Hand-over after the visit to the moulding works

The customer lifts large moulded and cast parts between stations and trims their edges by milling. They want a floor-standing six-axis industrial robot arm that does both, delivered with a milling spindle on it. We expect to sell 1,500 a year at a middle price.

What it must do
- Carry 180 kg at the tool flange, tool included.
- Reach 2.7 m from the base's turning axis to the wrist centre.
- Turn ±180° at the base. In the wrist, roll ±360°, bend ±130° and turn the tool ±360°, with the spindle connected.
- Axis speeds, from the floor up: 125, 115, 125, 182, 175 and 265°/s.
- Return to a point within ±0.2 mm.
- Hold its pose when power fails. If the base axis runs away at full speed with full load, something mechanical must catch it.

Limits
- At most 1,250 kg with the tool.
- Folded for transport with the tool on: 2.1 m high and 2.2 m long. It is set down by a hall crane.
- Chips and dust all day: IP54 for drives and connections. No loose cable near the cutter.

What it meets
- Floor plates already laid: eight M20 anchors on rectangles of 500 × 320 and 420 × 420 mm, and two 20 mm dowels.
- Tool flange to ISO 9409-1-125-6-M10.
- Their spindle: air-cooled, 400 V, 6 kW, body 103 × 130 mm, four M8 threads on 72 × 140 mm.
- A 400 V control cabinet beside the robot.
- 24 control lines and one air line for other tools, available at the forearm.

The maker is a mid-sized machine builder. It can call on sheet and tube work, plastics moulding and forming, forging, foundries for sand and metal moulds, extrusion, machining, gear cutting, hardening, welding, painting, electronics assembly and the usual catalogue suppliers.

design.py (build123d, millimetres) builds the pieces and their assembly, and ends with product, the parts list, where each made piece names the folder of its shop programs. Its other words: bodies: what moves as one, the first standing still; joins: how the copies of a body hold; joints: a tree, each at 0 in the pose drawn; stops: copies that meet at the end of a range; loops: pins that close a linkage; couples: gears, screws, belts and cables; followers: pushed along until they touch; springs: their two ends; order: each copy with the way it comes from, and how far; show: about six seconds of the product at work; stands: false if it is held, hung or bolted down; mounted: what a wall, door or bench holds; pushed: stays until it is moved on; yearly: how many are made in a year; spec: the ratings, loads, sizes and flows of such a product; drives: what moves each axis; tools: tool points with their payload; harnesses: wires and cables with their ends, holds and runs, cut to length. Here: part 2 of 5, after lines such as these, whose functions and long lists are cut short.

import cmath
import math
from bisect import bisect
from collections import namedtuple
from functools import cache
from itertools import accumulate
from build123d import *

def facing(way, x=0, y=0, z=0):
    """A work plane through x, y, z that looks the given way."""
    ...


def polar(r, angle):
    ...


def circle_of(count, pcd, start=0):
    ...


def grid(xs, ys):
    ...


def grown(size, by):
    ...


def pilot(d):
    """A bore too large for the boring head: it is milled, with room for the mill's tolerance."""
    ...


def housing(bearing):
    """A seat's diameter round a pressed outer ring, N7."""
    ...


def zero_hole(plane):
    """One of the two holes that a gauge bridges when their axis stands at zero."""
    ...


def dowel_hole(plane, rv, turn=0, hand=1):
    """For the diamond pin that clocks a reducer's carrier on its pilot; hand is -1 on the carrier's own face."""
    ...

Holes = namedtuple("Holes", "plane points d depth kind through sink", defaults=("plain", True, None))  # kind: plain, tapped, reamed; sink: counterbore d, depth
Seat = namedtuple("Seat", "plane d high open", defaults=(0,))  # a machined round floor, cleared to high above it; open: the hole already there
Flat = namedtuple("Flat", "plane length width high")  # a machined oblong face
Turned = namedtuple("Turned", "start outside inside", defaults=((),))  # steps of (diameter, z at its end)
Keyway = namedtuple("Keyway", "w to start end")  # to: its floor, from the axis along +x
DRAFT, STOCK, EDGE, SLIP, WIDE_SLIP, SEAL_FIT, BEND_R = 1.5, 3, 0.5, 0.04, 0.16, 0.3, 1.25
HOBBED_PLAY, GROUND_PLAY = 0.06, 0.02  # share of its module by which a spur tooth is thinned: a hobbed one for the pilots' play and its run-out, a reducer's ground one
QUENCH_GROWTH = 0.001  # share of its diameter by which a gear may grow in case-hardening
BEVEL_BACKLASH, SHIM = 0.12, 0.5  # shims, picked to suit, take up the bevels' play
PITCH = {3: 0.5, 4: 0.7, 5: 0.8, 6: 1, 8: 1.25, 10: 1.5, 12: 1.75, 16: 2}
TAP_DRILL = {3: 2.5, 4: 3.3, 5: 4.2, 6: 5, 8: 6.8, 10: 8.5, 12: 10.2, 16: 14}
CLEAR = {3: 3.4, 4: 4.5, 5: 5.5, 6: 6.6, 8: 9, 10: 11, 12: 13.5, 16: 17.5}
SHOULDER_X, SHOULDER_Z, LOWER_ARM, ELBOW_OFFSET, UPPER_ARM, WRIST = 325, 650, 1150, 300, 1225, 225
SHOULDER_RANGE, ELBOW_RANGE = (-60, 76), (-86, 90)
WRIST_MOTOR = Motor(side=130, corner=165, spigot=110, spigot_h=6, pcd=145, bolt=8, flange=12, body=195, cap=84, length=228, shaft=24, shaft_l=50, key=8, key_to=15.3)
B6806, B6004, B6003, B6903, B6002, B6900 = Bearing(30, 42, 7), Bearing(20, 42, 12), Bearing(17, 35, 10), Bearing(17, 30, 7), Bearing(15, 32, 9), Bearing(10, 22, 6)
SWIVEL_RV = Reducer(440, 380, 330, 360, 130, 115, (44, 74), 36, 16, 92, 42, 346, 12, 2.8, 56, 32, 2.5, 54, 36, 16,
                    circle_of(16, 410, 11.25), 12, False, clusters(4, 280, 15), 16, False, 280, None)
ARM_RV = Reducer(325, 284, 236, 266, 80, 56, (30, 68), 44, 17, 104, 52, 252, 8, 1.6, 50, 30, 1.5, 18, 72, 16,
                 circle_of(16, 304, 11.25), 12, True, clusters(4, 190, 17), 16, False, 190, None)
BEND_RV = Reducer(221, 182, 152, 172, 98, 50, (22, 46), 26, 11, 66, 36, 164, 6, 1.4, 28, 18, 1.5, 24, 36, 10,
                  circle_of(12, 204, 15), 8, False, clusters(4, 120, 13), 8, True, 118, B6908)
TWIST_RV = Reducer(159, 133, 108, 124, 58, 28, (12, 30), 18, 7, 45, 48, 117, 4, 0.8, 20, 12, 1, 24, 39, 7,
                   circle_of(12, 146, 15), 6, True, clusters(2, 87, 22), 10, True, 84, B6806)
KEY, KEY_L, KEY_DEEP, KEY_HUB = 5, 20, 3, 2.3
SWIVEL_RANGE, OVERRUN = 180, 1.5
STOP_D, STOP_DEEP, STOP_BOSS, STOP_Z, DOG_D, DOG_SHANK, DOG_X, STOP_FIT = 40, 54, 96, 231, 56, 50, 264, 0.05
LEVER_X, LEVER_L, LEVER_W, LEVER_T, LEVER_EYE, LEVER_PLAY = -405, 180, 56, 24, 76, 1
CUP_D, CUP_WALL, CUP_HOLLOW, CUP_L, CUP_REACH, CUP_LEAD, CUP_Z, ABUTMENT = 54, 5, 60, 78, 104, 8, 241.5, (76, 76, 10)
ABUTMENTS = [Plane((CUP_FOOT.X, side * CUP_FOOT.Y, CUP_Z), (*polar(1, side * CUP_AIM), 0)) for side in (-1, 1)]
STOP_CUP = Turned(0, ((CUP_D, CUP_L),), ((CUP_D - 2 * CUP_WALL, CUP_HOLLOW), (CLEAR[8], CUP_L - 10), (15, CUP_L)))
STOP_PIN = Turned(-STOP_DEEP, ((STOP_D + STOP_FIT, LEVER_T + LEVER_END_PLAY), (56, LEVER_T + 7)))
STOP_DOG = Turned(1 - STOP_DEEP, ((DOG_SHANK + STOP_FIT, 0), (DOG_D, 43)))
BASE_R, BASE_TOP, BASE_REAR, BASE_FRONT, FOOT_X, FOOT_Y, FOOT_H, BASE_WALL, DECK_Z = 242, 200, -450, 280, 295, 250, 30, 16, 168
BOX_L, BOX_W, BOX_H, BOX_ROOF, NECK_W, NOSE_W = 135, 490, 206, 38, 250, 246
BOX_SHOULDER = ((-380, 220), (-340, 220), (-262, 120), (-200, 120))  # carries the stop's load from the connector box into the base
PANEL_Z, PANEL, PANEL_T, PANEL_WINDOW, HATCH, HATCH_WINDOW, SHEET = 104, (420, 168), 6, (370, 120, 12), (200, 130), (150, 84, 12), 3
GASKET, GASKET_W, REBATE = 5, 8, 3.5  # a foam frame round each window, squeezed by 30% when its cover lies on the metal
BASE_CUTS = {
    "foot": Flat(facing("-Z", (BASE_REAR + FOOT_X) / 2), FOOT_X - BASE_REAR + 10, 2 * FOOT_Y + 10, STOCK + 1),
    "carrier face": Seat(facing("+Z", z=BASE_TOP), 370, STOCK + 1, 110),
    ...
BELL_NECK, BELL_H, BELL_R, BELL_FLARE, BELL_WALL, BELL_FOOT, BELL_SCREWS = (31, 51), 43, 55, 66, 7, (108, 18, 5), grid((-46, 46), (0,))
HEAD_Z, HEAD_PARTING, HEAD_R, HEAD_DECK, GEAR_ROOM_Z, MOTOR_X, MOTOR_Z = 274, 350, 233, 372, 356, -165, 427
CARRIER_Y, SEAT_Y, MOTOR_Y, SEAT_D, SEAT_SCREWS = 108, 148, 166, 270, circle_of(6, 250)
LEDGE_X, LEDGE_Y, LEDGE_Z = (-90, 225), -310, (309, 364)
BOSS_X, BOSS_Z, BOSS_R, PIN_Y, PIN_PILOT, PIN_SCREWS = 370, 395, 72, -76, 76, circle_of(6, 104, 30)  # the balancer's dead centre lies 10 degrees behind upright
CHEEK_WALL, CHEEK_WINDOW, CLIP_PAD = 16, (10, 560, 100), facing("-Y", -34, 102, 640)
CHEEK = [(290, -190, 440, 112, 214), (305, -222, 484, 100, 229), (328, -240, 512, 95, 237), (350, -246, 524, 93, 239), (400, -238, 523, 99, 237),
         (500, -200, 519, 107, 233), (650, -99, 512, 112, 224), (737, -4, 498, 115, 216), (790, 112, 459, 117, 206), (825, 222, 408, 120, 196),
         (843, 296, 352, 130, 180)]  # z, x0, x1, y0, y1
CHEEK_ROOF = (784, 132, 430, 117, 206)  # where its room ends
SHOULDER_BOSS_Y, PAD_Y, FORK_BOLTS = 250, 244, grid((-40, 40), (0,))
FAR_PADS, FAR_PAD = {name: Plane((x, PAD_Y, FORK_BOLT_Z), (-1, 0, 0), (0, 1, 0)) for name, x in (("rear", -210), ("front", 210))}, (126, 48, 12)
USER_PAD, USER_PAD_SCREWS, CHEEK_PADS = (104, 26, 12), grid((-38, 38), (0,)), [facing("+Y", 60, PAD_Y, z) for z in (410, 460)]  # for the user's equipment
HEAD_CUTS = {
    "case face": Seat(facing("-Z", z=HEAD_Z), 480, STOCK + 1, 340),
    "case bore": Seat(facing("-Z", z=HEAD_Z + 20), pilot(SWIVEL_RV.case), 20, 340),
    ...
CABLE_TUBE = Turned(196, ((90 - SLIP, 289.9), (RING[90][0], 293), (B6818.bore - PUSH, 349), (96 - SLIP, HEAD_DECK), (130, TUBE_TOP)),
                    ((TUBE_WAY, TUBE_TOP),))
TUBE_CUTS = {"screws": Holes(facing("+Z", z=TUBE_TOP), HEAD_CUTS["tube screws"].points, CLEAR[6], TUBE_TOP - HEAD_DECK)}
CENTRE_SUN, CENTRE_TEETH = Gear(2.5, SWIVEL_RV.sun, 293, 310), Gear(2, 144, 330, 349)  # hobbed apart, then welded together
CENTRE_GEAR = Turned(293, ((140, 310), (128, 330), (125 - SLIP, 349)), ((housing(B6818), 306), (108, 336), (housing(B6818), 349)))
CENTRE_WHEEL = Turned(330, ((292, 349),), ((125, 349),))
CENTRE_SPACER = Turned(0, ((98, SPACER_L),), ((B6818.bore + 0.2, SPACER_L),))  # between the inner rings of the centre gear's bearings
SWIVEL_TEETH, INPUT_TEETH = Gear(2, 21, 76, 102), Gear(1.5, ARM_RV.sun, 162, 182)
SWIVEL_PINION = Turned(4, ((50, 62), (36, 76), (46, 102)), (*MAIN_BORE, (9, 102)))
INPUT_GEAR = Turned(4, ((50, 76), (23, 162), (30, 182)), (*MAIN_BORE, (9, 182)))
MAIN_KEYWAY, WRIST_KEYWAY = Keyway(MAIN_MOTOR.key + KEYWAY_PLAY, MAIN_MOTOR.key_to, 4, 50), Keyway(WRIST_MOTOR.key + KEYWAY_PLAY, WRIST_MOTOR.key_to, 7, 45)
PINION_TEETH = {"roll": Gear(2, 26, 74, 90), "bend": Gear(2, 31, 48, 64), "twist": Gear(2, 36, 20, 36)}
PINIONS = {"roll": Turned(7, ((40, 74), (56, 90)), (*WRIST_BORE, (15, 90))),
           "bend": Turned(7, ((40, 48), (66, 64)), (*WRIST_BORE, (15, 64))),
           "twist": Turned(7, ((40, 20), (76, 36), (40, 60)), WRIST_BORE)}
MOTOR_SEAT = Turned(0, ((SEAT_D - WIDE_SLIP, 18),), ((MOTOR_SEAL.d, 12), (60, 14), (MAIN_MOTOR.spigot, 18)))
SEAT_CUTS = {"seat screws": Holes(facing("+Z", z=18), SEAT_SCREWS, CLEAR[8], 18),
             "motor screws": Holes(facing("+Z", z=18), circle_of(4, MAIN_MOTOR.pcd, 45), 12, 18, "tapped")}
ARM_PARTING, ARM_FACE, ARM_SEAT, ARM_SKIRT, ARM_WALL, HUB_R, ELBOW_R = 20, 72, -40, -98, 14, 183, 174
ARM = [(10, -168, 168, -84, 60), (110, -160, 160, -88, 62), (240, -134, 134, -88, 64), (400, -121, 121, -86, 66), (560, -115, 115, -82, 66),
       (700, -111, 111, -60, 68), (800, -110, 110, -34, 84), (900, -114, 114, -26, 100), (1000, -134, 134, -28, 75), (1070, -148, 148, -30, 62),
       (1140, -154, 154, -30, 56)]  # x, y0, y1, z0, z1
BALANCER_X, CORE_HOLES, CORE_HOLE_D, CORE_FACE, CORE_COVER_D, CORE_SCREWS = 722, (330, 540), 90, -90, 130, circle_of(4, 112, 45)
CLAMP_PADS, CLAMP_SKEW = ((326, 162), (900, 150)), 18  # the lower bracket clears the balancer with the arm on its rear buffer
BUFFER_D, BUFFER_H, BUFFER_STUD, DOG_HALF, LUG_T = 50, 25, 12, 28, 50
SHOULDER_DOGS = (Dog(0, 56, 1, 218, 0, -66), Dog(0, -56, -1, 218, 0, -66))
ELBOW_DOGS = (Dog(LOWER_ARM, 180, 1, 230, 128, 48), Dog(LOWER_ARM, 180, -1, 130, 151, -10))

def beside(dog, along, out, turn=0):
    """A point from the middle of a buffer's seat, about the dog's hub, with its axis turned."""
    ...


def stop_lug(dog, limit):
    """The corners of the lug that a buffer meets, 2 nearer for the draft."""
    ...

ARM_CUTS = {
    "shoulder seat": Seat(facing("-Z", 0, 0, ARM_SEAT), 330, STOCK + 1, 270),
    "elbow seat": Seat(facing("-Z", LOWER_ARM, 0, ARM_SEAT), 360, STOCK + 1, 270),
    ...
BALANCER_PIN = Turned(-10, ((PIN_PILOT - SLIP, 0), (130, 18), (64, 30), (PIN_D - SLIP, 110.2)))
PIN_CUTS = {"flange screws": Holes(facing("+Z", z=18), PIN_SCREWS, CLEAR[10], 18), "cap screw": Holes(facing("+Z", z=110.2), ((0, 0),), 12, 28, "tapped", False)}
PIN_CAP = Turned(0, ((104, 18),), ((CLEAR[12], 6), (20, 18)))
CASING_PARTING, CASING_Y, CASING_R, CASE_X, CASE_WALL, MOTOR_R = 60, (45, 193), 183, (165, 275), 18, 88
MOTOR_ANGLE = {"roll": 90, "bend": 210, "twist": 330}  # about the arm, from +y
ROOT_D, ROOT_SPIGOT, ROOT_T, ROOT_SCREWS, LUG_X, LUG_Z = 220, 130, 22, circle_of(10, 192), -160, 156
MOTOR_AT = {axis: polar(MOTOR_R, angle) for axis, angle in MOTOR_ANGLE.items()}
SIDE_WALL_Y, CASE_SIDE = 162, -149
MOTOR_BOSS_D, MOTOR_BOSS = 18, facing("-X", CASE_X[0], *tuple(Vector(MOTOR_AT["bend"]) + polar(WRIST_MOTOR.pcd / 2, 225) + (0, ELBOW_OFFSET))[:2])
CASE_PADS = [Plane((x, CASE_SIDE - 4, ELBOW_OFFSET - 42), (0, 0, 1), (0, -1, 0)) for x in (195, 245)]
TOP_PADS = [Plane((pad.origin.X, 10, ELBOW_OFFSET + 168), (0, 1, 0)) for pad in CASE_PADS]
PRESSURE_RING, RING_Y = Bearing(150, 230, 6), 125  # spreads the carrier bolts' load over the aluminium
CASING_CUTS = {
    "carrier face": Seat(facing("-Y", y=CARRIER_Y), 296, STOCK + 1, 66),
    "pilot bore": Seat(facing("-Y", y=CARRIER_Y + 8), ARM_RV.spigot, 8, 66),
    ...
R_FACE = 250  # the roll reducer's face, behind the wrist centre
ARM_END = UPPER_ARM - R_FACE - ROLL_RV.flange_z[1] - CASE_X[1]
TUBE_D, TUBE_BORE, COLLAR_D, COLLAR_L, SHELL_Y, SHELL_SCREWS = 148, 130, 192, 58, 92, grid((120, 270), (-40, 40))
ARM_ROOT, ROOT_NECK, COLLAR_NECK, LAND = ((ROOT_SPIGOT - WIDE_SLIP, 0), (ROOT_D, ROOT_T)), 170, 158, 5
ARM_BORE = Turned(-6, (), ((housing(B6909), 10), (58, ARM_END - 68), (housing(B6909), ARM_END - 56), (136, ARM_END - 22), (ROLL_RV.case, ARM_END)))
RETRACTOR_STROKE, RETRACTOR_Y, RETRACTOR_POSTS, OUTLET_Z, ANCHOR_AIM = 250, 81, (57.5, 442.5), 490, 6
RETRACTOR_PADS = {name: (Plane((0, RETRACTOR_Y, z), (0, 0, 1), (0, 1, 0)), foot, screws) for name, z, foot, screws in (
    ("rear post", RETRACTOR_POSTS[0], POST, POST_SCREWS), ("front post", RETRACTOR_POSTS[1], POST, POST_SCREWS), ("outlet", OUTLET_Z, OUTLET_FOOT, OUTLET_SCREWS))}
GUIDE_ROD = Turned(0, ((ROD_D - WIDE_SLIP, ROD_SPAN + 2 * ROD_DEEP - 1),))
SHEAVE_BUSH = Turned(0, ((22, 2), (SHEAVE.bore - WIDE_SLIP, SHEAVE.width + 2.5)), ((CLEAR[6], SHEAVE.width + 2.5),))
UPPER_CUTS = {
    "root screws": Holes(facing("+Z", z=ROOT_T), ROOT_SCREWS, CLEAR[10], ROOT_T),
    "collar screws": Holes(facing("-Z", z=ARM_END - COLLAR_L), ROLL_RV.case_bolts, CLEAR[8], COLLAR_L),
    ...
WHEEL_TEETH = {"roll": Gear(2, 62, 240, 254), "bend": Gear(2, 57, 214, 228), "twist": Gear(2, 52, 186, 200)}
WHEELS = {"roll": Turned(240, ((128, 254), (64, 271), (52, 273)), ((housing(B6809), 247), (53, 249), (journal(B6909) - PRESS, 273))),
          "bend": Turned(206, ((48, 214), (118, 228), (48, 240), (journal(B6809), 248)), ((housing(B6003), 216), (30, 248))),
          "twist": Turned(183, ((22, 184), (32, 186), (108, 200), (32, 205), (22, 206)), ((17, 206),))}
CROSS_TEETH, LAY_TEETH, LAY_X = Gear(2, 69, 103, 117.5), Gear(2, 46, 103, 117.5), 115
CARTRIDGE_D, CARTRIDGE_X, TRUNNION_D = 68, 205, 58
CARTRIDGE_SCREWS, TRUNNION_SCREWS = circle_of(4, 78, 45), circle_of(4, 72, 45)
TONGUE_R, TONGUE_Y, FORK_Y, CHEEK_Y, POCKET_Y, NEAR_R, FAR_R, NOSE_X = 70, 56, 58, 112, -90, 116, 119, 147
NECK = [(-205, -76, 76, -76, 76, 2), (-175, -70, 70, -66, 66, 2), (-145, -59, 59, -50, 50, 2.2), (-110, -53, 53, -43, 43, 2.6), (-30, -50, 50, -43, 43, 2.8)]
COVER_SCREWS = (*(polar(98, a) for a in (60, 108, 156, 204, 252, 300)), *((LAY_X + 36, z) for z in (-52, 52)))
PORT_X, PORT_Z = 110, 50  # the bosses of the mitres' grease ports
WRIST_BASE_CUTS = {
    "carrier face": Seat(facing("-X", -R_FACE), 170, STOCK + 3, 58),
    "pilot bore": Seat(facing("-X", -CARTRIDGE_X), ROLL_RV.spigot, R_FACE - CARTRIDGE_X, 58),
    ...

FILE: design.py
WRIST_BODY_CUTS = {
    "case seat": Seat(facing("+Y", y=TONGUE_Y + BEND_RV.flange_z[0]), 223, STOCK + 1, 170),
    "case bore": Seat(facing("+Y", y=TONGUE_Y - 2), pilot(BEND_RV.case), BEND_RV.flange_z[0] + 2, 136),
    "case bolts": Holes(facing("+Y", y=TONGUE_Y + BEND_RV.flange_z[0]), BEND_RV.case_bolts, 8, 13, "tapped", False),
    "cover face": Flat(facing("-Y", 36, -CHEEK_Y), 320, 244, STOCK + 1),
    **{f"{name} face": Seat(facing("-Y", x, POCKET_Y), 90, STOCK + 1, 44) for name, x in (("cross", 0), ("lay", LAY_X))},
    **{f"{name} bore": Seat(facing("-Y", x, -56), TRUNNION_D, -56 - POCKET_Y, 44) for name, x in (("cross", 0), ("lay", LAY_X))},
    **{f"{name} screws": Holes(facing("-Y", x, POCKET_Y), TRUNNION_SCREWS, 5, 9, "tapped", False) for name, x in (("cross", 0), ("lay", LAY_X))},
    "cover screws": Holes(facing("-Y", y=-CHEEK_Y), COVER_SCREWS, 6, 12, "tapped", False),
    "plugged tooling holes": Holes(facing("-Y", y=POCKET_Y - STOCK), ((-60, 0), (62, -50), (62, 50)), 10, STOCK - POCKET_Y - FORK_Y, "tapped"),
    "nose face": Seat(facing("+X", NOSE_X), 164, 46, 48),
    "nose bore": Seat(facing("+X", NOSE_X - 14), TWIST_RV.spigot, 14, 48),
    "nose bolts": Holes(facing("+X", NOSE_X), tuple((-x, y) for x, y in TWIST_RV.bolts), 10, 17, "tapped", False),
    "nose dowel": dowel_hole(facing("+X", NOSE_X), TWIST_RV, 180),
    **{f"grease port {way}": Holes(facing(way, PORT_X, 14, side * PORT_Z), ((0, 0),), 10, 25, "tapped") for way, side in (("+Z", 1), ("-Z", -1))},
    "bend zero hole": zero_hole(facing("+Z", 0, -80, NEAR_R + 1)),
    "twist zero hole": zero_hole(facing("+Z", PORT_X, 0, PORT_Z)),
}
GEAR_COVER_H, GEAR_ROOM = 26, (76, 53)
GEAR_COVER_CUTS = {"joint face": Flat(facing("-Z", 36), 320, 244, STOCK + 1),
                   "screws": Holes(facing("+Z", z=GEAR_COVER_H), COVER_SCREWS, CLEAR[6], GEAR_COVER_H, sink=(11, 16)),
                   "grease ports": Holes(facing("+Z", z=GEAR_COVER_H), ((-55, 0), (LAY_X + 32, 0)), 10, 12, "tapped")}
REDUCER_COVER = Turned(0, ((BEND_RV.flange, 10), (188, 62)), ((BEND_RV.case, 21), (176, 40), (27, 42), (housing(B6002), 62)))
COVER_POCKET = (26, 84, 52)  # cast round the tail bearing's boss: its radii and its ceiling
REDUCER_COVER_CUTS = {"screws": Holes(facing("+Z", z=10), BEND_RV.case_bolts, CLEAR[8], 10), "grease ports": Holes(facing("+Z", z=62), circle_of(2, 132), 10, 10, "tapped")}

# Tool flange, ISO 9409-1-125-6-M10: z from the wrist centre
TOOL_FLANGE, FLANGE_BORE = Turned(NOSE_X + TWIST_RV.flange_z[1], ((160, WRIST),), ((TWIST_RV.case, 203), (18, 205), (housing(B6900), WRIST - 8), (63, WRIST))), 63
TOOL_SCREWS = tuple(p for p in circle_of(6, 125) if abs(p[1]) > 1)
FLANGE_CUTS = {"case screws": Holes(facing("+Z", z=WRIST), TWIST_RV.case_bolts, CLEAR[6], WRIST - TOOL_FLANGE.start, sink=(11, 8)),
               **{f"grease port {way}": Holes(facing(way, 0, side * 80, 197), ((0, 0),), 10, 14, "tapped") for way, side in (("+Y", 1), ("-Y", -1))},
               "zero hole": zero_hole(facing("+Y", 0, 80, 211)),
               "outer threads": Holes(facing("+Z", z=WRIST), circle_of(6, 125), 10, 14, "tapped", False),
               "inner threads": Holes(facing("+Z", z=WRIST), circle_of(6, 92), 10, 14, "tapped", False),
               "outer dowels": Holes(facing("+Z", z=WRIST), circle_of(2, 125, 90), 10, 8, "reamed", False),
               "inner dowels": Holes(facing("+Z", z=WRIST), circle_of(2, 92, 90), 9, 8, "reamed", False)}

# Tool: z from the flange's face, y up
ADAPTER, ADAPTER_WINDOW, MOUNT, MOUNT_SCREWS, SPINDLE_SCREWS = (148, 196, 80), (84, 30, 50), (150, 214, 85), grid((-63, 63), (-84, 84)), grid((-36, 36), (-70, 70))
BLOCK_R, ADAPTER_SPIGOT, CUTTER = 12, 5, (12, 70)
SPINDLE, SPINDLE_Y, FAN_TOP, NOSE_Y, TERMINAL_BOX = (103, 130), (-122, 100), 178, -158, (84, 92, 52)
SPINDLE_SOCKET = facing("+X", TERMINAL_BOX[0] / 2 + 8, -(SPINDLE[1] + TERMINAL_BOX[2]) / 2, 22)
ADAPTER_CUTS = {"flange screws": Holes(facing("+Z", z=ADAPTER[2]), TOOL_SCREWS, CLEAR[10], ADAPTER[2], sink=(18, 56)),
                "mount screws": Holes(facing("+Z", z=ADAPTER[2]), MOUNT_SCREWS, 10, 23, "tapped", False),
                "clamp screws": Holes(facing("+X", ADAPTER[0] / 2, 0, 20), BELL_SCREWS, 6, 11, "tapped", False),
                "dowel": Holes(facing("-Z"), ((0, -62.5),), 10, 13, "reamed", False)}
MOUNT_CUTS = {"adapter screws": Holes(facing("+Z", z=MOUNT[2]), MOUNT_SCREWS, CLEAR[10], MOUNT[2], sink=(18, 50)),
              "spindle screws": Holes(facing("-Z"), SPINDLE_SCREWS, CLEAR[8], MOUNT[2], sink=(15, 52))}

# Black shell round the upper arm: x along the arm from the casing's face, z outward
SHELL_X, SHELL_HALF, SHELL_T, SHELL_SLOPE, SHELL_NOSE_H, SHELL_NOTCH, SHELL_DRAFT = (40, 528), 168, 3, 320, 44, 366, 4
CUFF_D, CUFF_X, SHELL_TRIM, SHELL_SEAM = 180, 33, 5, 1
SHELL_CUTS = {"screws": Holes(facing("+Z", z=SHELL_Y + SHELL_T), SHELL_SCREWS, 7.5, SHELL_T),
              **{f"outlet {k}": Flat(facing("-Z", OUTLET_Z + 12, side * 106, 28), 66, 88, 28) for k, side in enumerate((-1, 1), 1)}}  # the lower one lets chips out

# Yellow fork bracket: x and y from the middle of its two bolts
FORK_PLATE = ((-40, -36), (78, -36), (78, 186), (14, 186), (2, 270), (-62, 270), (-76, 186), (-116, 150), (-116, 50))
FORK_T, FORK_EYE, FORK_TUBE, FORK_TUBE_AT, FORK_WINDOW, FORK_SHELF = 15, (-30, 226, 36), (100, 120, 8, 70), (-6, 112), (60, 84), (150, 84)


# Features that the pieces share

def section(x, y0, y1, z0, z1, n, mid, slope):
    """The outline across X at x. n: 2 an ellipse, 6 nearly square. Both halves lean in from mid by slope, the draft."""
    y, half, edges = (y0 + y1) / 2, (y1 - y0) / 2, []
    for high in (z1 - mid, z0 - mid):
        lean = slope * abs(high)
        turns = [k * math.pi / 400 for k in range(401)]
        rise = [abs(math.sin(t)) ** (2 / n) if 0 < k < 400 else 0 for k, t in enumerate(turns)]
        fine = [Vector(x, y + (half - lean * r) * math.copysign(abs(math.cos(t)) ** (2 / n), math.cos(t)), mid + high * r) for t, r in zip(turns, rise)]
        run = [0, *accumulate((b - a).length for a, b in zip(fine, fine[1:]))]
        spots = [(bisect(run, s := run[-1] * k / 20) - 1, s) for k in range(1, 20)]
        points = [fine[0], *(fine[i] + (fine[i + 1] - fine[i]) * ((s - run[i]) / (run[i + 1] - run[i])) for i, s in spots), fine[-1]]
        ways = [Vector(0, -lean, way * high).normalized() * (run[-1] / 20) for way in (1, -1)]
        edges.append(Edge.make_spline(points, ways, parameters=list(range(21)), scale=False))
    return Wire(edges)


def even(rows, count=24):
    """Rows at even steps, on curves that pass through the given ones and never overshoot them."""
    steps = [math.hypot(b[0] - a[0], max(abs(v - u) for u, v in zip(a[1:5], b[1:5]))) for a, b in zip(rows, rows[1:])]
    rates = [[(v - u) / h for u, v in zip(a, b)] for a, b, h in zip(rows, rows[1:], steps)]
    slopes = [rates[0], *([2 * p * q / (p + q) if p * q > 0 else 0 for p, q in zip(a, b)] for a, b in zip(rates, rates[1:])), rates[-1]]
    out = []
    for i in range(count):
        s, k = i * sum(steps) / (count - 1), 0
        while k < len(steps) - 1 and s > steps[k]:
            s, k = s - steps[k], k + 1
        t, h = s / steps[k], steps[k]
        out.append([(1 + 2 * t) * (1 - t) ** 2 * a + t * (1 - t) ** 2 * h * p + t * t * (3 - 2 * t) * b + t * t * (t - 1) * h * q
                    for a, b, p, q in zip(rows[k], rows[k + 1], slopes[k], slopes[k + 1])])
    return out


def lofted(rows, n=4.5, mid=None, wall=0, draft=2, at=Plane.XY):
    """A smooth solid along X through rows (x, y0, y1, z0, z1), parted at mid; with wall, the room inside it."""
    rows = even([(r[0], r[1] + wall, r[2] - wall, r[3] + wall, r[4] - wall, r[5] if len(r) > 5 else n) for r in rows])
    return Solid.make_loft([at * section(*r, (r[3] + r[4]) / 2 if mid is None else mid, math.tan(math.radians(draft))) for r in rows])


def oblong(plane, length, width, r, at=(0, 0)):
    with BuildSketch(plane) as sketch, Locations(at):
        RectangleRounded(length, width, r)
    return sketch.sketch


def disc(plane, d, at=(0, 0)):
    with BuildSketch(plane) as sketch, Locations(at):
        Circle(d / 2)
    return sketch.sketch


def outline(plane, corners, r=0):
    """A polygon of corners (x, y) or (x, y, radius); r rounds those that name no radius."""
    if sum(a[0] * b[1] - a[1] * b[0] for a, b in zip(corners, [*corners[1:], corners[0]])) < 0:
        corners = corners[::-1]
    with BuildSketch(plane) as sketch:
        Polygon(*(c[:2] for c in corners), align=None)
        for c in corners:
            if radius := (c[2] if len(c) > 2 else r):
                fillet(sketch.vertices().sort_by_distance((*c[:2], 0))[0], radius)
    return sketch.sketch


def teardrop(plane, big, small, apart=LAY_X):
    """Two circles and the tangents between them."""
    angle = math.degrees(math.acos((big - small) / apart))
    (ax, ay), (bx, by) = polar(big, angle), polar(small, angle)
    with BuildSketch(plane) as sketch:
        with BuildLine():
            ThreePointArc((ax, ay), (-big, 0), (ax, -ay))
            Line((ax, -ay), (apart + bx, -by))
            ThreePointArc((apart + bx, -by), (apart + small, 0), (apart + bx, by))
            Line((apart + bx, by), (ax, ay))
        make_face()
    return sketch.sketch


def drafted(sketch, up, down=0, r_up=0, r_down=0, draft=DRAFT):
    """A body drawn both ways from a sketch in the parting, with draft and rounded rims."""
    way = sketch.face().normal_at()
    with BuildPart() as part:
        for amount, side in ((up, 1), (down, -1)):
            if amount:
                extrude(sketch.face() if side > 0 else -sketch.face(), amount, taper=draft)
        for r, end in ((r_up, -1), (r_down, 0)):
            if r:
                fillet(part.faces().sort_by(Axis((0, 0, 0), way))[end].edges(), r)
    return part.part


def spun(plane, corners):
    """A body of revolution about the plane's normal, from corners (r, z) or (r, z, radius)."""
    with BuildPart() as part:
        revolve(outline(Plane(plane.origin, plane.x_dir, -plane.y_dir), corners), Axis(plane.origin, plane.z_dir))
    return part.part


def rod(d, start, end, plane=Plane.XY, at=(0, 0)):
    return Solid.make_cylinder(d / 2, end - start, Plane(plane.from_local_coords((*at, start)), plane.x_dir, plane.z_dir))


def tube(bore, d, start, end):
    return spun(Plane.XY, [(bore / 2, start), (d / 2, start), (d / 2, end), (bore / 2, end)])


def contour(start, steps, inside=False):
    """The points (r, z) of stepped diameters, with a lead-in chamfer on each corner that an end can see."""
    side, points = -1 if inside else 1, []
    sizes = [side * d for d, _ in steps]
    for k, (d, end) in enumerate(steps):
        begin = steps[k - 1][1] if k else start
        for z, way, others in ((begin, 1, sizes[:k]), (end, -1, sizes[k + 1:])):
            free = d >= 16 and end - begin > 1.8 * EDGE and all(side * d - other > 3 * EDGE for other in others)
            points += [(d / 2 - side * EDGE, z), (d / 2, z + way * EDGE)][::way] if free else [(d / 2, z)]
    return points


def profiles(piece, bevel=None):
    """Outside and bore of a turned piece, which may begin with a bevel's head."""
    outside = contour(piece.start, piece.outside)
    if bevel:
        head = bevel_head(bevel)
        outside = head + contour(head[-1][1] - 1, ((2 * head[1][0], head[-1][1]), *piece.outside))[4:]
    return outside, contour(outside[0][1], piece.inside or ((0, outside[-1][1]),), True)


def half_section(piece, bevel=None):
    outside, bore = profiles(piece, bevel)
    return outline(Plane.XZ, outside + bore[::-1])


def drill_depth(holes):
    """How deep the drill's full diameter goes."""
    return holes.depth + (0 if holes.through or holes.kind == "plain" else 3 * PITCH[holes.d] if holes.kind == "tapped" else 1)


def drill_size(holes):
    return TAP_DRILL[holes.d] if holes.kind == "tapped" else holes.d - 0.3 * (holes.kind == "reamed")


def hole_form(holes):
    """The room of one hole below its plane: counterbore, thread or bore, and the drill's point."""
    r, core, deep = holes.d / 2, drill_size(holes) / 2, drill_depth(holes)
    mouth = [(0, 8), (holes.sink[0] / 2, 8), (holes.sink[0] / 2, -holes.sink[1]), (r, -holes.sink[1])] if holes.sink else [(0, 0.5), (r, 0.5)]
    if holes.through:
        return spun(Plane.XY, mouth + [(r, -deep - 0.5), (0, -deep - 0.5)])
    pilot = [(core, -holes.depth), (core, -deep)] if core < r else []
    return spun(Plane.XY, mouth + [(r, -holes.depth), *pilot, (0, -deep - core * math.tan(math.radians(31 if holes.kind == "plain" else 20)))])


def machine(cuts):
    """Cuts faces, seats and holes into the part that is being built."""
    for cut in cuts.values():
        if isinstance(cut, Flat):
            extrude(oblong(cut.plane, cut.length, cut.width, 10), cut.high, mode=Mode.SUBTRACT)
        elif isinstance(cut, Seat):
            extrude(disc(cut.plane, cut.d), cut.high, mode=Mode.SUBTRACT)
        else:
            form = hole_form(cut)
            with Locations(cut.plane), Locations(*cut.points):
                add(form, clean=False, mode=Mode.SUBTRACT)


def half_tooth(m, z, r, thinned):
    """Half the angle, in degrees, of a 20 degree involute tooth at radius r."""
    pitch = m * z / 2
    base = pitch * math.cos(math.radians(20))
    involute = lambda at: math.tan(math.acos(base / at)) - math.acos(base / at)
    return math.degrees((math.pi * m / 2 - thinned) / (2 * pitch) + involute(pitch) - involute(max(r, base)))


def backlash(gear):
    """How much thinner a tooth is hobbed, so that it still runs free after hardening."""
    return round(HOBBED_PLAY * gear.m + QUENCH_GROWTH * gear.m * gear.z * math.tan(math.radians(20)), 2)


def toothed(m, z, plane, thinned):
    """A spur gear's outline, with a tooth on +x."""
    root, tip = m * (z / 2 - 1.25), m * (z / 2 + 1)
    foot = max(root, m * z / 2 * math.cos(math.radians(20)))
    at = lambda r, k, side: (*polar(r, 360 * k / z + side * half_tooth(m, z, r, thinned)), 0)
    edges = []
    for k in range(z):
        for side in (-1, 1):
            edges.append(Edge.make_three_point_arc(*(at(r, k, side) for r in (foot, 0.55 * foot + 0.45 * tip, tip))))
            if foot > root:
                edges.append(Edge.make_line(at(root, k, side), at(foot, k, side)))
        edges += [Edge.make_line(at(tip, k, -1), at(tip, k, 1)), Edge.make_line(at(root, k, 1), at(root, k + 1, -1))]
    return plane * Face(Wire(edges))


def cut_teeth(gear):
    plane = Plane.XY.offset(gear.start)
    gaps = Face(Wire.make_circle(gear.m * (gear.z / 2 + 2), plane), [toothed(gear.m, gear.z, plane, backlash(gear)).outer_wire()])
    extrude(gaps, gear.end - gear.start, dir=(0, 0, 1), mode=Mode.SUBTRACT)


def cut_keyway(way):
    with Locations((0, 0, way.start)):
        Box(way.to, way.w, way.end - way.start, align=(Align.MIN, Align.CENTER, Align.MIN), mode=Mode.SUBTRACT)


def hub_keyway(piece):
    """Through the last step of the bore."""
    *before, (d, end) = piece.inside
    return Keyway(KEY, round(d) / 2 + KEY_HUB, before[-1][1] if before else piece.start, end)


def cut_keyseats(d, places):
    for z in places:
        with BuildSketch(facing("+X", d / 2 - KEY_DEEP, 0, z), mode=Mode.PRIVATE) as seat:
            SlotOverall(KEY_L, KEY, rotation=90)
        extrude(seat.sketch, KEY, mode=Mode.SUBTRACT)


def cone_point(bevel, height, across=0, scale=1):
    """A point at the heel of a bevel tooth, height above the pitch cone; scale draws it toward the apex."""
    angle, far = math.atan2(bevel.z, bevel.mate), cone_length(bevel)
    return Vector(far * math.sin(angle) + height * math.cos(angle), across, far * math.cos(angle) - height * math.sin(angle)) * scale


def cone_length(bevel):
    return bevel.m * math.hypot(bevel.z, bevel.mate) / 2


def bevel_gap(bevel):
    """One flank of a tooth gap at the heel, from the root outward, as (height, across)."""
    m, z = bevel.m, bevel.z * math.hypot(bevel.z, bevel.mate) / bevel.mate
    flank = [polar(r, 180 / z - half_tooth(m, z, r, BEVEL_BACKLASH)) for r in (m * (z / 2 + h) for h in (-1.25, -0.65, -0.2, 0.2, 0.6, 1.3))]
    return [(x - m * z / 2, y) for x, y in flank]


def bevel_head(bevel):
    """The blank of a bevel's head as (r, z): flat front, face cone, back cone, flat back."""
    toe = 1 - bevel.face / cone_length(bevel)
    small, tip, back = cone_point(bevel, bevel.m, 0, toe), cone_point(bevel, bevel.m), cone_point(bevel, -1.3 * bevel.m)
    return [(round(p.X, 2), round(p.Z, 2)) for p in (small, tip, back)]


def bevel_shaft(bevel, piece):
    """Turns a shaft with a bevel head, and cuts the straight teeth."""
    revolve(half_section(piece, bevel), Axis.Z)
    flank = bevel_gap(bevel)
    ends = [[cone_point(bevel, h, y, scale) for h, y in [(h, -y) for h, y in flank[::-1]] + flank] for scale in (0.5, 1.1)]
    gap = Solid.make_loft([Wire.make_polygon(end) for end in ends], ruled=True)
    with PolarLocations(0, bevel.z, 180 / bevel.z):
        add(gap, mode=Mode.SUBTRACT)


def bend_angle(bent):
    t = bent.t
    corners = [(0, 0, (BEND_R + 1) * t), (bent.leg, 0), (bent.leg, t), (t, t, BEND_R * t), (t, bent.flange), (0, bent.flange)]
    extrude(outline(Plane.XZ, corners), bent.width / 2, both=True)


def pierce(points, d, plane=Plane.XY, depth=30):
    add([rod(d, -depth, depth, plane, at) for at in points], mode=Mode.SUBTRACT)


# Castings: each has a skin with its machining stock, and the rooms that cores leave in it

def abutment(plane):
    """Backs a stop cup, and slopes away to the connector box's roof."""
    length, width, _ = ABUTMENT
    foot, top = -STOCK - CUP_Z, CUP_D / 2 + 2
    with BuildPart() as part:
        add(drafted(oblong(plane.offset(foot), *ABUTMENT, (length / 2 + foot * math.tan(math.radians(DRAFT)), 0)), top - foot))
        side = [(-5, foot), (length + 5, foot), (length + 5, -top), (24, top, 24), (-5, top)]
        extrude(outline(Plane(plane.origin, plane.x_dir, -plane.y_dir), side), width, both=True, mode=Mode.INTERSECT)
    return part.part


@cache
def base_skin():
    floor = Plane.XY.offset(-STOCK)
    with BuildPart() as part:
        add(drafted(disc(floor, 2 * BASE_R + 10), BASE_TOP - 2, r_up=18))
        add(drafted(oblong(floor, 300, NECK_W, 20, (-250, 0)), BASE_TOP - 10, r_up=16))
        add(drafted(oblong(floor, BOX_L + 6, BOX_W, 26, (BASE_REAR - 3 + BOX_L / 2, 0)), BOX_H + STOCK, r_up=14))
        add(drafted(outline(floor, [(x, side * y) for side in (-1, 1) for x, y in BOX_SHOULDER[::side]], 24), BOX_H + STOCK, r_up=14))
        add(drafted(oblong(floor, 200, NOSE_W, 18, (BASE_FRONT - 94, 0)), BASE_TOP - 6, r_up=12))
        add(drafted(oblong(floor, 2 * FOOT_X, 2 * FOOT_Y, 40), FOOT_H + 2 * STOCK, r_up=6))
        add(drafted(disc(Plane.XY.offset(BASE_TOP - 10), 350), 10 + STOCK))
        add(drafted(disc(Plane.XY.offset(BOX_H - BOX_ROOF), STOP_BOSS + 4, (LEVER_X, 0)), STOP_Z + STOCK - BOX_H + BOX_ROOF))
        add([abutment(plane) for plane in ABUTMENTS])
        for way, x in (("-X", BASE_REAR), ("+X", BASE_FRONT)):
            extrude(oblong(facing(way, x, 0, 170 if x > 0 else 120), 2 * FOOT_Y, 270, 1), 10, mode=Mode.SUBTRACT)
    return part.part


@cache
def base_room():
    floor = Plane.XY.offset(-STOCK - 1)
    with BuildPart() as part:
        add(drafted(disc(floor, 2 * (BASE_R - BASE_WALL) + 8), DECK_Z + STOCK + 1, r_up=14))
        add(drafted(oblong(floor, 610, NECK_W - 2 * BASE_WALL - 6, 12, (-42, 0)), DECK_Z - 2, r_up=10))
        add(drafted(oblong(floor, BOX_L - 2 * BASE_WALL, BOX_W - 2 * BASE_WALL, 14, (BASE_REAR + BOX_L / 2, 0)), BOX_H - BOX_ROOF + STOCK + 1, r_up=8))
        for name, window in (("panel screws", PANEL_WINDOW), ("hatch screws", HATCH_WINDOW)):
            extrude(oblong(BASE_CUTS[name].plane, *window), 30, both=True)
            extrude(oblong(BASE_CUTS[name].plane, *grown(window, GASKET_W + 0.5)), REBATE, both=True)
        add(rod(SWIVEL_RV.spigot - 2 * STOCK, DECK_Z - 10, BASE_TOP + 10))
    return part.part


def make_base():
    with BuildPart() as part:
        add(base_skin())
        add(base_room(), mode=Mode.SUBTRACT)
        machine(BASE_CUTS)
    return part.part


UPRIGHT = Plane((0, 0, 0), (0, 0, 1), (0, 1, 0))
SHOULDER_AXIS = facing("+Y", SHOULDER_X, 0, SHOULDER_Z)
ARM_PLANE = Plane((0, 0, 0), (0, 0, 1), (0, -1, 0))  # the lower arm's, when it stands upright
SHOULDER_PLANE = ARM_PLANE.shift_origin((SHOULDER_X, 0, SHOULDER_Z))


@cache
def head_skin():
    parting = Plane.XY.offset(HEAD_PARTING)
    with BuildPart() as part:
        add(drafted(disc(parting, 2 * HEAD_R), HEAD_DECK + STOCK - HEAD_PARTING, HEAD_PARTING - HEAD_Z + STOCK, r_up=14))
        ledge = [(LEDGE_X[0], -150), (LEDGE_X[0] + 10, LEDGE_Y - STOCK), (LEDGE_X[1], LEDGE_Y - STOCK), (LEDGE_X[1], -20)]
        add(drafted(outline(parting, ledge, 16), LEDGE_Z[1] + STOCK - HEAD_PARTING, HEAD_PARTING - LEDGE_Z[0], 6, 6))
        add(drafted(oblong(parting, 198, 238, 30, (MOTOR_X, 20)), MOTOR_Z + STOCK - HEAD_PARTING, 50, r_down=20))
        chin = [(170, 314), (BOSS_X - 10, 328), (BOSS_X, BOSS_Z + 16), (296, 372), (170, 366)]
        extrude(outline(facing("-Y", y=170), chin, 12), 170 - PIN_Y - 16)
        add(spun(facing("+Y", BOSS_X, 0, BOSS_Z), [(0, PIN_Y - STOCK), (BOSS_R, PIN_Y - STOCK, 4), (BOSS_R, 170), (0, 170)]))
        add(lofted(CHEEK, 6, draft=0, at=UPRIGHT))
        add(spun(SHOULDER_AXIS, [(0, CARRIER_Y - STOCK), (166, CARRIER_Y - STOCK), (178, 150), (166, 200), (156, SHOULDER_BOSS_Y, 6), (0, SHOULDER_BOSS_Y)]))
        for dog, limit in zip(SHOULDER_DOGS, SHOULDER_RANGE):
            extrude(outline(SHOULDER_PLANE.offset(dog.z + DOG_HALF), stop_lug(dog, limit), 3), -90)
        add(drafted(disc(Plane.XY.offset(330), STOP_BOSS + 3, (DOG_X, 0)), 0, 330 - HEAD_Z + STOCK))
        add(drafted(disc(Plane.XY.offset(HEAD_Z - STOCK), DOG_SHANK - 2 * STOCK, (DOG_X, 0)), STOP_DEEP + 3 * STOCK, r_up=4), mode=Mode.SUBTRACT)
        for plane in FAR_PADS.values():
            add(drafted(oblong(parting, FAR_PAD[0], 90, 4, (plane.origin.X, PAD_Y + STOCK - 45)), 4, FAR_PAD[1] - 4))
        for plane in CHEEK_PADS:
            extrude(oblong(plane, *USER_PAD), -20)
        add(rod(28, -20, 0, CLIP_PAD))
    return part.part


@cache
def head_gear_room():
    with BuildPart() as part:
        add(spun(Plane.XY, [(0, HEAD_Z - 10), (186, HEAD_Z - 10), (186, HEAD_Z + 17), (176, HEAD_Z + 17), (174, GEAR_ROOM_Z, 8), (45, GEAR_ROOM_Z), (45, HEAD_DECK + 10), (0, HEAD_DECK + 10)]))
        add(rod(62, GEAR_ROOM_Z, MOTOR_Z + 10, at=(MOTOR_X, 0)))
        add(drafted(oblong(Plane.XY.offset(HEAD_PARTING), 146, 146, 26, (MOTOR_X - 4, 0)), 44, 32, 8, 8))
    return part.part


@cache
def head_cheek_room():
    with BuildPart() as part:
        add(lofted([(z, x0 + 14, x1, y0, y1) for z, x0, x1, y0, y1 in CHEEK[2:8]] + [CHEEK_ROOF], 6, wall=CHEEK_WALL, draft=0, at=UPRIGHT))
        add(rod(2 * HEAD_R + 16, 280, HEAD_DECK + 14), mode=Mode.SUBTRACT)
        add(rod(364, 60, 280, SHOULDER_AXIS), mode=Mode.SUBTRACT)
        for dog, limit in zip(SHOULDER_DOGS, SHOULDER_RANGE):
            add(rod(96, -140, -60, SHOULDER_PLANE, beside(dog, 0, BUFFER_H + LUG_T / 2, limit)), mode=Mode.SUBTRACT)
        for plane in FAR_PADS.values():
            extrude(oblong(plane, *grown(FAR_PAD, 4)), -46, mode=Mode.SUBTRACT)
        add(rod(CHEEK_WINDOW[2], 90, 260, facing("+Y", CHEEK_WINDOW[0], 0, CHEEK_WINDOW[1])))
        add(rod(PIN_PILOT - 2 * STOCK, PIN_Y - 10, 160, facing("+Y", BOSS_X, 0, BOSS_Z)))
    return part.part


def motor_recess(axis, top, sunk=False):
    """The room of a motor seat, and the way of its input gear; sunk for a pressure ring."""
    r, bore, ring = SEAT_D / 2, ARM_RV.spigot / 2 - STOCK, PRESSURE_RING.d / 2 - STOCK
    floor = [(bore, RING_Y + STOCK), (ring, RING_Y + STOCK), (ring + 1, SEAT_Y + STOCK)] if sunk else [(bore, SEAT_Y + STOCK)]
    return spun(axis, [(0, 95), (bore - 1.5, 95), *floor, (r - STOCK, SEAT_Y + STOCK), (r - STOCK + 0.4, MOTOR_Y - 3), (r + 2, MOTOR_Y - 1), (r + 4.5, top), (0, top)])


def make_turning_head():
    with BuildPart() as part:
        add(head_skin())
        for room in (head_gear_room(), head_cheek_room(), motor_recess(SHOULDER_AXIS, SHOULDER_BOSS_Y + 10)):
            add(room, mode=Mode.SUBTRACT)
        machine(HEAD_CUTS)
    return part.part

@cache
def lower_arm_skin():
    parting, slope = Plane.XY.offset(ARM_PARTING), math.tan(math.radians(DRAFT))
    with BuildPart() as part:
        add(lofted(ARM, mid=ARM_PARTING))
        for x, r, low in ((0, HUB_R, ARM_SKIRT), (LOWER_ARM, ELBOW_R, ARM_SEAT - STOCK)):
            add(spun(facing("+Z", x), [(0, low), (r - slope * (ARM_PARTING - low), low, 3), (r, ARM_PARTING), (r - slope * (ARM_FACE - ARM_PARTING), ARM_FACE, 9), (0, ARM_FACE)]))
        for dog in SHOULDER_DOGS + ELBOW_DOGS:
            corners = [beside(dog, *at) for at in ((-70, 0), (DOG_HALF + 4, 0), (DOG_HALF + 4, -28), (-70, -76))]
            high, low = (max(8, way * (dog.z - ARM_PARTING) + DOG_HALF) for way in (1, -1))
            add(drafted(outline(facing("+Z", dog.hub, 0, ARM_PARTING), corners, 6), high, low, 2.5))
        add(drafted(disc(parting, 146, (BALANCER_X, 0)), STOCK - PIN_Y - ARM_PARTING))
        for x in CORE_HOLES:
            add(drafted(disc(parting, CORE_COVER_D + 12, (x, 0)), 0, ARM_PARTING - CORE_FACE + STOCK))
        for x, y in CLAMP_PADS:
            pad = [(x - 60, 104), (x + 60, 104), (x + 38, y + STOCK), (x - 38, y + STOCK)]
            add(drafted(outline(parting, pad, 8), 22, 22, 5, 5))
        pocket = [(ARM_RV.case / 2 - STOCK, ARM_SEAT - STOCK), (138, -STOCK), (134, -STOCK), (132.5, ARM_FACE - 20, 10), (0, ARM_FACE - 20)]
        add(spun(Plane.XY, [(0, -110), (170, -110), (168, ARM_SEAT - STOCK), *pocket]), mode=Mode.SUBTRACT)
        add(spun(facing("+Z", LOWER_ARM), [(0, -60), (139.5, -60), *pocket[1:]]), mode=Mode.SUBTRACT)
    return part.part


@cache
def lower_arm_room():
    with BuildPart() as part:
        add(lofted(ARM[1:10], mid=ARM_PARTING, wall=ARM_WALL))
        for x in (0, LOWER_ARM):
            add(rod(2 * HUB_R + 6, -120, 120, at=(x, 0)), mode=Mode.SUBTRACT)
        add(rod(132, 42, 120, at=(BALANCER_X, 0)), mode=Mode.SUBTRACT)
        add(rod(PIN_PILOT - 2 * STOCK, 30, STOCK - PIN_Y + 1, at=(BALANCER_X, 0)))
        for x in CORE_HOLES:
            add(rod(CORE_HOLE_D, CORE_FACE - STOCK - 1, 0, at=(x, 0)))
    return part.solids().sort_by(SortBy.VOLUME)[-1]


def make_lower_arm():
    with BuildPart() as part:
        add(lower_arm_skin())
        add(lower_arm_room(), mode=Mode.SUBTRACT)
        machine(ARM_CUTS)
    return part.part


def casing_web():
    """Ties the gear case to the hub, from below and by a side wall past the twist motor."""
    (near, far), (rear, front), deck = CASING_Y, CASE_X, CASING_R - 1
    with BuildPart() as part:
        web = [(0, -120, 30), (150, -100, 200), (268, 50, 200), (272, 346, 20), (150, 346, 30), (40, deck - 10), (0, deck - 10, 14)]
        add(drafted(outline(facing("-Y", y=CASING_PARTING), web), CASING_PARTING - near - 0.5, far - CASING_PARTING - 1, 4, 8))
        extrude(outline(Plane.XY, [(rear - 15, far), (front + 1, 156), (front + 1, far)]), 400, both=True, mode=Mode.SUBTRACT)
        room = [(0, 30), (rear + 6, 30), (rear + 6, SIDE_WALL_Y - 22), (rear - 16, SIDE_WALL_Y, 20), (0, SIDE_WALL_Y)]
        extrude(outline(Plane.XY.offset(deck), room), 200, mode=Mode.SUBTRACT)
        pocket = [(138, -78), (246, 58, 160), (250, 172), (64, 160)]
        add(drafted(outline(facing("-Y", y=far + 1), pocket, 14), far - 77, r_up=8), mode=Mode.SUBTRACT)
    return part.part


def casing_haunch():
    """Carries the gear case's overhang, and stops the lower arm when the elbow folds."""
    rear, front = CASE_X
    with BuildPart() as part:
        sole = [beside(ELBOW_DOGS[0], along, BUFFER_H - 3, ELBOW_RANGE[0] - OVERRUN) for along in (-170, 32)]
        add(drafted(outline(ARM_PLANE.offset(-CASING_PARTING), [*sole, (204, 6 - front), (204, -rear - 16), (181, -rear), (181, -66)], 8), 196))
        extrude(outline(Plane.XY, [(60, 58), (rear + 12, -40, 60), (rear + 12, CASE_SIDE), (60, CASE_SIDE)]), 210, mode=Mode.SUBTRACT)
        extrude(outline(facing("+X"), [(-54, 124), (CASE_SIDE, 202), (CASE_SIDE, 124)]), front, mode=Mode.SUBTRACT)
    return part.part


@cache
def casing_skin():
    parting, (near, far) = facing("-Y", y=CASING_PARTING), CASING_Y
    with BuildPart() as part:
        gear_case = [(-149, -114, 14), (CASING_PARTING, -120), (151, -117, 14), (151, 30, 30), (78, 159, 18), (CASING_PARTING, 160), (-76, 156, 24), (-149, 30, 30)]
        extrude(outline(facing("+X", CASE_X[0] - 10, 0, ELBOW_OFFSET), gear_case), CASE_X[1] - CASE_X[0] + 20)
        rear, front = CASE_X[0] - 5.8, CASE_X[1] + 5.8
        add(drafted(outline(parting, [(rear, 500), (rear, 215), (rear + 10, 190), (rear + 40, 167), (front, 167), (front, 500)]), 220, 100, draft=1.1), mode=Mode.INTERSECT)
        add(spun(facing("+Y"), [(0, near), (CASING_R - 0.4, near, 3), (CASING_R, CASING_PARTING), (CASING_R - 2, 134, 30), (152, far, 8), (0, far)]))
        add(casing_web())
        lug = [(LUG_X - STOCK, 60), (-60, 110), (-76, CASING_R), (LUG_X - STOCK, CASING_R)]
        add(drafted(outline(parting, lug, 12), CASING_PARTING - near - 0.5, 86, 4, 6))
        add(casing_haunch())
        add(spun(facing("+Y"), [(0, -30), (180, -30), (178, near), (168.8, near), (167, CARRIER_Y - STOCK, 6), (0, CARRIER_Y - STOCK)]), mode=Mode.SUBTRACT)
        add(motor_recess(facing("+Y"), far + 5, True), mode=Mode.SUBTRACT)
        add(rod(MOTOR_BOSS_D, -12, STOCK, MOTOR_BOSS))
        for plane in CASE_PADS:
            add(drafted(oblong(plane.offset(-6), *USER_PAD), 6, draft=5))
        for x, y, z in (plane.origin for plane in TOP_PADS):
            add(drafted(oblong(parting, USER_PAD[1], 40, 5, (x, z - 20)), CASING_PARTING - y + USER_PAD[0] / 2, y + USER_PAD[0] / 2 - CASING_PARTING, draft=1.1))
    return part.part


@cache
def casing_room():
    plane = facing("+X", 0, 0, ELBOW_OFFSET)
    with BuildPart() as part:
        extrude(outline(plane.offset(CASE_X[0] + CASE_WALL), [polar(MOTOR_R + 2 * 56, a) for a in MOTOR_ANGLE.values()], 56), CASE_X[1] - CASE_X[0] - 2 * CASE_WALL)
        add(rod(ROOT_SPIGOT - 2 * STOCK, CASE_X[1] - 30, CASE_X[1] + 12, plane))
        for at in MOTOR_AT.values():
            add(rod(WRIST_MOTOR.spigot - 2 * STOCK, CASE_X[0] - 12, CASE_X[0] + 30, plane, at))
    return part.part


def make_elbow_casing():
    with BuildPart() as part:
        add(casing_skin())
        add(casing_room(), mode=Mode.SUBTRACT)
        machine(CASING_CUTS)
    return part.part


@cache
def upper_arm_skin():
    r, collar = TUBE_D / 2, ARM_END - COLLAR_L
    with BuildPart() as part:
        root = contour(ARM_BORE.start, ARM_ROOT)
        add(spun(Plane.XY, [(0, ARM_BORE.start), *root, (ROOT_NECK / 2, ROOT_T), (ROOT_NECK / 2, ROOT_T + LAND), (80, ROOT_T + 14, 10),
                            (80, 170, 60), (r, 210, 60), (r, collar - 16, 10), (COLLAR_NECK / 2, collar - LAND), (COLLAR_NECK / 2, collar),
                            *contour(collar, ((COLLAR_D, ARM_END),)), (0, ARM_END)]))
        for way in ("+X", "-X"):
            for z, y in SHELL_SCREWS:
                extrude(disc(facing(way), 34, (y, z)), SHELL_Y, taper=4)
        for plane, (length, width, _), _ in RETRACTOR_PADS.values():
            add(drafted(oblong(facing("+X"), 40, length + 4, 3, (RETRACTOR_Y + STOCK - 20, plane.origin.Z)), width / 2, width / 2))
    return part.part


def upper_arm_room(stock=0):
    r, web = TUBE_BORE / 2, ARM_END - 78
    with BuildPart() as part:
        add(spun(Plane.XY, [(0, ROOT_T - 4), (r, ROOT_T - 4, 12), (r, web, 12), (0, web)]))
        bore = contour(ARM_BORE.start, ARM_BORE.inside, True)
        rough = [(26, -14), (26, ARM_END - 53), (64, ARM_END - 53), (64, ARM_END - 19), (77, ARM_END - 19), (77, ARM_END + 9)]
        add(spun(Plane.XY, [(0, (rough if stock else bore)[0][1]), *(rough if stock else bore), (0, (rough if stock else bore)[-1][1])]))
    return part.part


def make_upper_arm():
    with BuildPart() as part:
        add(upper_arm_skin())
        add(upper_arm_room(), mode=Mode.SUBTRACT)
        machine(UPPER_CUTS)
    return part.part


@cache
def wrist_base_skin():
    face = TONGUE_Y + STOCK
    with BuildPart() as part:
        add(lofted([(x, z0, z1, y0, y1, n) for x, y0, y1, z0, z1, n in NECK], mid=0, at=facing("+Y")))
        add(spun(facing("+X"), [(0, -R_FACE - 5), (80, -R_FACE - 5), (80, -196, 8), (0, -192)]))
        extrude(outline(Plane((-R_FACE, 0, 0)), [(-4, 0), (-1.6, 90), (-9, 90), (-9, -90), (-1.6, -90)]), 90, both=True, mode=Mode.SUBTRACT)
        add(spun(facing("+Y"), [(0, -face), (TONGUE_R - 1.2, -face), (TONGUE_R, 0), (TONGUE_R - 1.2, face), (0, face)]))
    return part.part


@cache
def wrist_base_room():
    with BuildPart() as part:
        add(spun(facing("+X"), [(0, -R_FACE - 8), (42, -R_FACE - 8), (42, -CARTRIDGE_X - STOCK), (31, -CARTRIDGE_X - STOCK), (31, -174), (35.5, -170), (35.5, -43), (28, -33), (0, -33)]))
        add(spun(facing("+Y"), [(0, -62), (36, -62), (36, -31), (52, -31, 6), (52, 42, 4), (46, 42), (46, 62), (0, 62)]))
    return part.part


def make_wrist_base():
    with BuildPart() as part:
        add(wrist_base_skin())
        add(wrist_base_room(), mode=Mode.SUBTRACT)
        machine(WRIST_BASE_CUTS)
    return part.part


@cache
def wrist_body_skin():
    with BuildPart() as part:
        add(drafted(teardrop(facing("-Y", y=-FORK_Y), NEAR_R + 1.5, 75.5), CHEEK_Y + STOCK - FORK_Y, r_down=8))
        add(drafted(teardrop(facing("+Y", y=FORK_Y), FAR_R + 1.5, 62), CHEEK_Y - FORK_Y - 8, r_up=3, r_down=8))
        bridge = [(LAY_X - 41, -44, 36), (LAY_X - 3, -44), (NOSE_X + STOCK, -60), (NOSE_X + STOCK, 60), (LAY_X - 3, 44), (LAY_X - 41, 44, 36)]
        extrude(outline(facing("-Y"), bridge), FORK_Y + 9, both=True)
        extrude(oblong(Plane.XY, 22, 36, 10, (PORT_X, 8)), PORT_Z, both=True)
        add(drafted(teardrop(facing("+Y", y=-CHEEK_Y - STOCK - 1), GEAR_ROOM[0] + 1, GEAR_ROOM[1] + 1), CHEEK_Y + 1 + POCKET_Y, r_up=3), mode=Mode.SUBTRACT)
        seat = TONGUE_Y + BEND_RV.flange_z[0] + STOCK
        add(spun(facing("+Y"), [(0, FORK_Y - 1), (87, FORK_Y - 1), (88, seat), (112.5, seat), (113.5, CHEEK_Y), (0, CHEEK_Y)]), mode=Mode.SUBTRACT)
        add(rod(158, NOSE_X + STOCK, 220, facing("+X")), mode=Mode.SUBTRACT)
    return part.part


@cache
def wrist_body_room():
    with BuildPart() as part:
        add(spun(facing("+Y", LAY_X), [(0, -96), (24, -96), (24, -60), (28.5, -57), (28.5, 30, 10), (0, 30)]))
        add(rod(52, LAY_X, NOSE_X + 6, facing("+X")))
        add(rod(56, LAY_X + 8, NOSE_X - 10, facing("+X")))
        add(rod(48, -96, -FORK_Y + 2, facing("+Y")))
    return part.part


def make_wrist_body():
    with BuildPart() as part:
        add(wrist_body_skin())
        add(wrist_body_room(), mode=Mode.SUBTRACT)
        machine(WRIST_BODY_CUTS)
    return part.part


@cache
def gear_cover_skin():
    floor = Plane.XY.offset(-STOCK)
    with BuildPart() as part:
        add(drafted(teardrop(floor, NEAR_R, 74), GEAR_COVER_H + STOCK, r_up=20))
        add(drafted(teardrop(floor, *GEAR_ROOM), 14 + STOCK, r_up=5), mode=Mode.SUBTRACT)
    return part.part


def make_gear_cover():
    with BuildPart() as part:
        add(gear_cover_skin())
        machine(GEAR_COVER_CUTS)
    return part.part


def shell_form(t, foot=SHELL_SEAM / 2):
    """The black shell's forming tool, grown by t and cut off at foot."""
    (rear, nose), half = SHELL_X, SHELL_HALF + t
    with BuildPart() as part:
        plan = [(rear - t, -half, 44 + t), (nose + t, -half, 124 + t), (nose + t, half, 124 + t), (rear - t, half, 44 + t)]
        extrude(outline(Plane.XY.offset(-SHELL_TRIM), plan), SHELL_Y + 20, taper=SHELL_DRAFT)
        fall = math.atan2(SHELL_Y - SHELL_NOSE_H, nose - SHELL_SLOPE)
        knee = SHELL_SLOPE + t * math.tan(fall / 2)
        side = [(0, -SHELL_TRIM), (nose + 20, -SHELL_TRIM), (nose + 20, SHELL_Y + t - (nose + 20 - knee) * math.tan(fall)), (knee, SHELL_Y + t, 200 + t), (0, SHELL_Y + t)]
        extrude(outline(Plane.XZ, side), half + 10, both=True, mode=Mode.INTERSECT)
        crown = [f for f in part.faces() if f.normal_at().Z > 0.9]
        rim = [e for f in crown for e in f.edges() if sum(e.is_same(other) for g in crown for other in g.edges()) == 1]
        fillet(rim, 32 + t)
        add(rod(CUFF_D + 2 * t, CUFF_X + 2 * foot, SHELL_SLOPE, facing("+X", z=-SHELL_TRIM - 2)))
        split(bisect_by=Plane.XY.offset(foot))
    return part.part


def shell_notch():
    """Where the arm comes out of the sloping nose."""
    return [(SHELL_X[1] + 30, -80), (SHELL_NOTCH + 100, -78, 120), (SHELL_NOTCH, -42, 44), (SHELL_NOTCH, 42, 44), (SHELL_NOTCH + 100, 78, 120), (SHELL_X[1] + 30, 80)]


def make_arm_shell():
    with BuildPart() as part:
        add(shell_form(SHELL_T))
        add(shell_form(0), mode=Mode.SUBTRACT)
        extrude(outline(Plane.XY, shell_notch()), SHELL_Y + 10, mode=Mode.SUBTRACT)
        machine(SHELL_CUTS)
    return part.part


# Turned pieces, gears and shafts

def turned(piece, cuts=None, gears=(), keyway=None):
    with BuildPart() as part:
        revolve(half_section(piece), Axis.Z)
        for gear in gears:
            cut_teeth(gear)
        if keyway:
            cut_keyway(keyway)
        machine(cuts or {})
    return part.part


def make_cable_tube():
    return turned(CABLE_TUBE, TUBE_CUTS)


def make_centre_gear():
    return turned(CENTRE_GEAR, gears=(CENTRE_SUN,))


def make_centre_spacer():
    return turned(CENTRE_SPACER)


def make_centre_wheel():
    return turned(CENTRE_WHEEL, gears=(CENTRE_TEETH,))


def make_swivel_pinion():
    return turned(SWIVEL_PINION, gears=(SWIVEL_TEETH,), keyway=MAIN_KEYWAY)


def make_input_gear():
    return turned(INPUT_GEAR, gears=(INPUT_TEETH,), keyway=MAIN_KEYWAY)


def make_motor_seat():
    return turned(MOTOR_SEAT, SEAT_CUTS)


def make_balancer_pin():
    return turned(BALANCER_PIN, PIN_CUTS)


def make_pin_cap():
    return turned(PIN_CAP)


def make_stop_pin():
    return turned(STOP_PIN)


def make_stop_dog():
    return turned(STOP_DOG)


def make_stop_cup():
    return turned(STOP_CUP)


def make_guide_rod():
    return turned(GUIDE_ROD)


def make_sheave_bush():
    return turned(SHEAVE_BUSH)


def make_motor_pinion(axis):
    return turned(PINIONS[axis], gears=(PINION_TEETH[axis],), keyway=WRIST_KEYWAY)


def make_shaft_wheel(axis):
    return turned(WHEELS[axis], gears=(WHEEL_TEETH[axis],), keyway=hub_keyway(WHEELS[axis]))
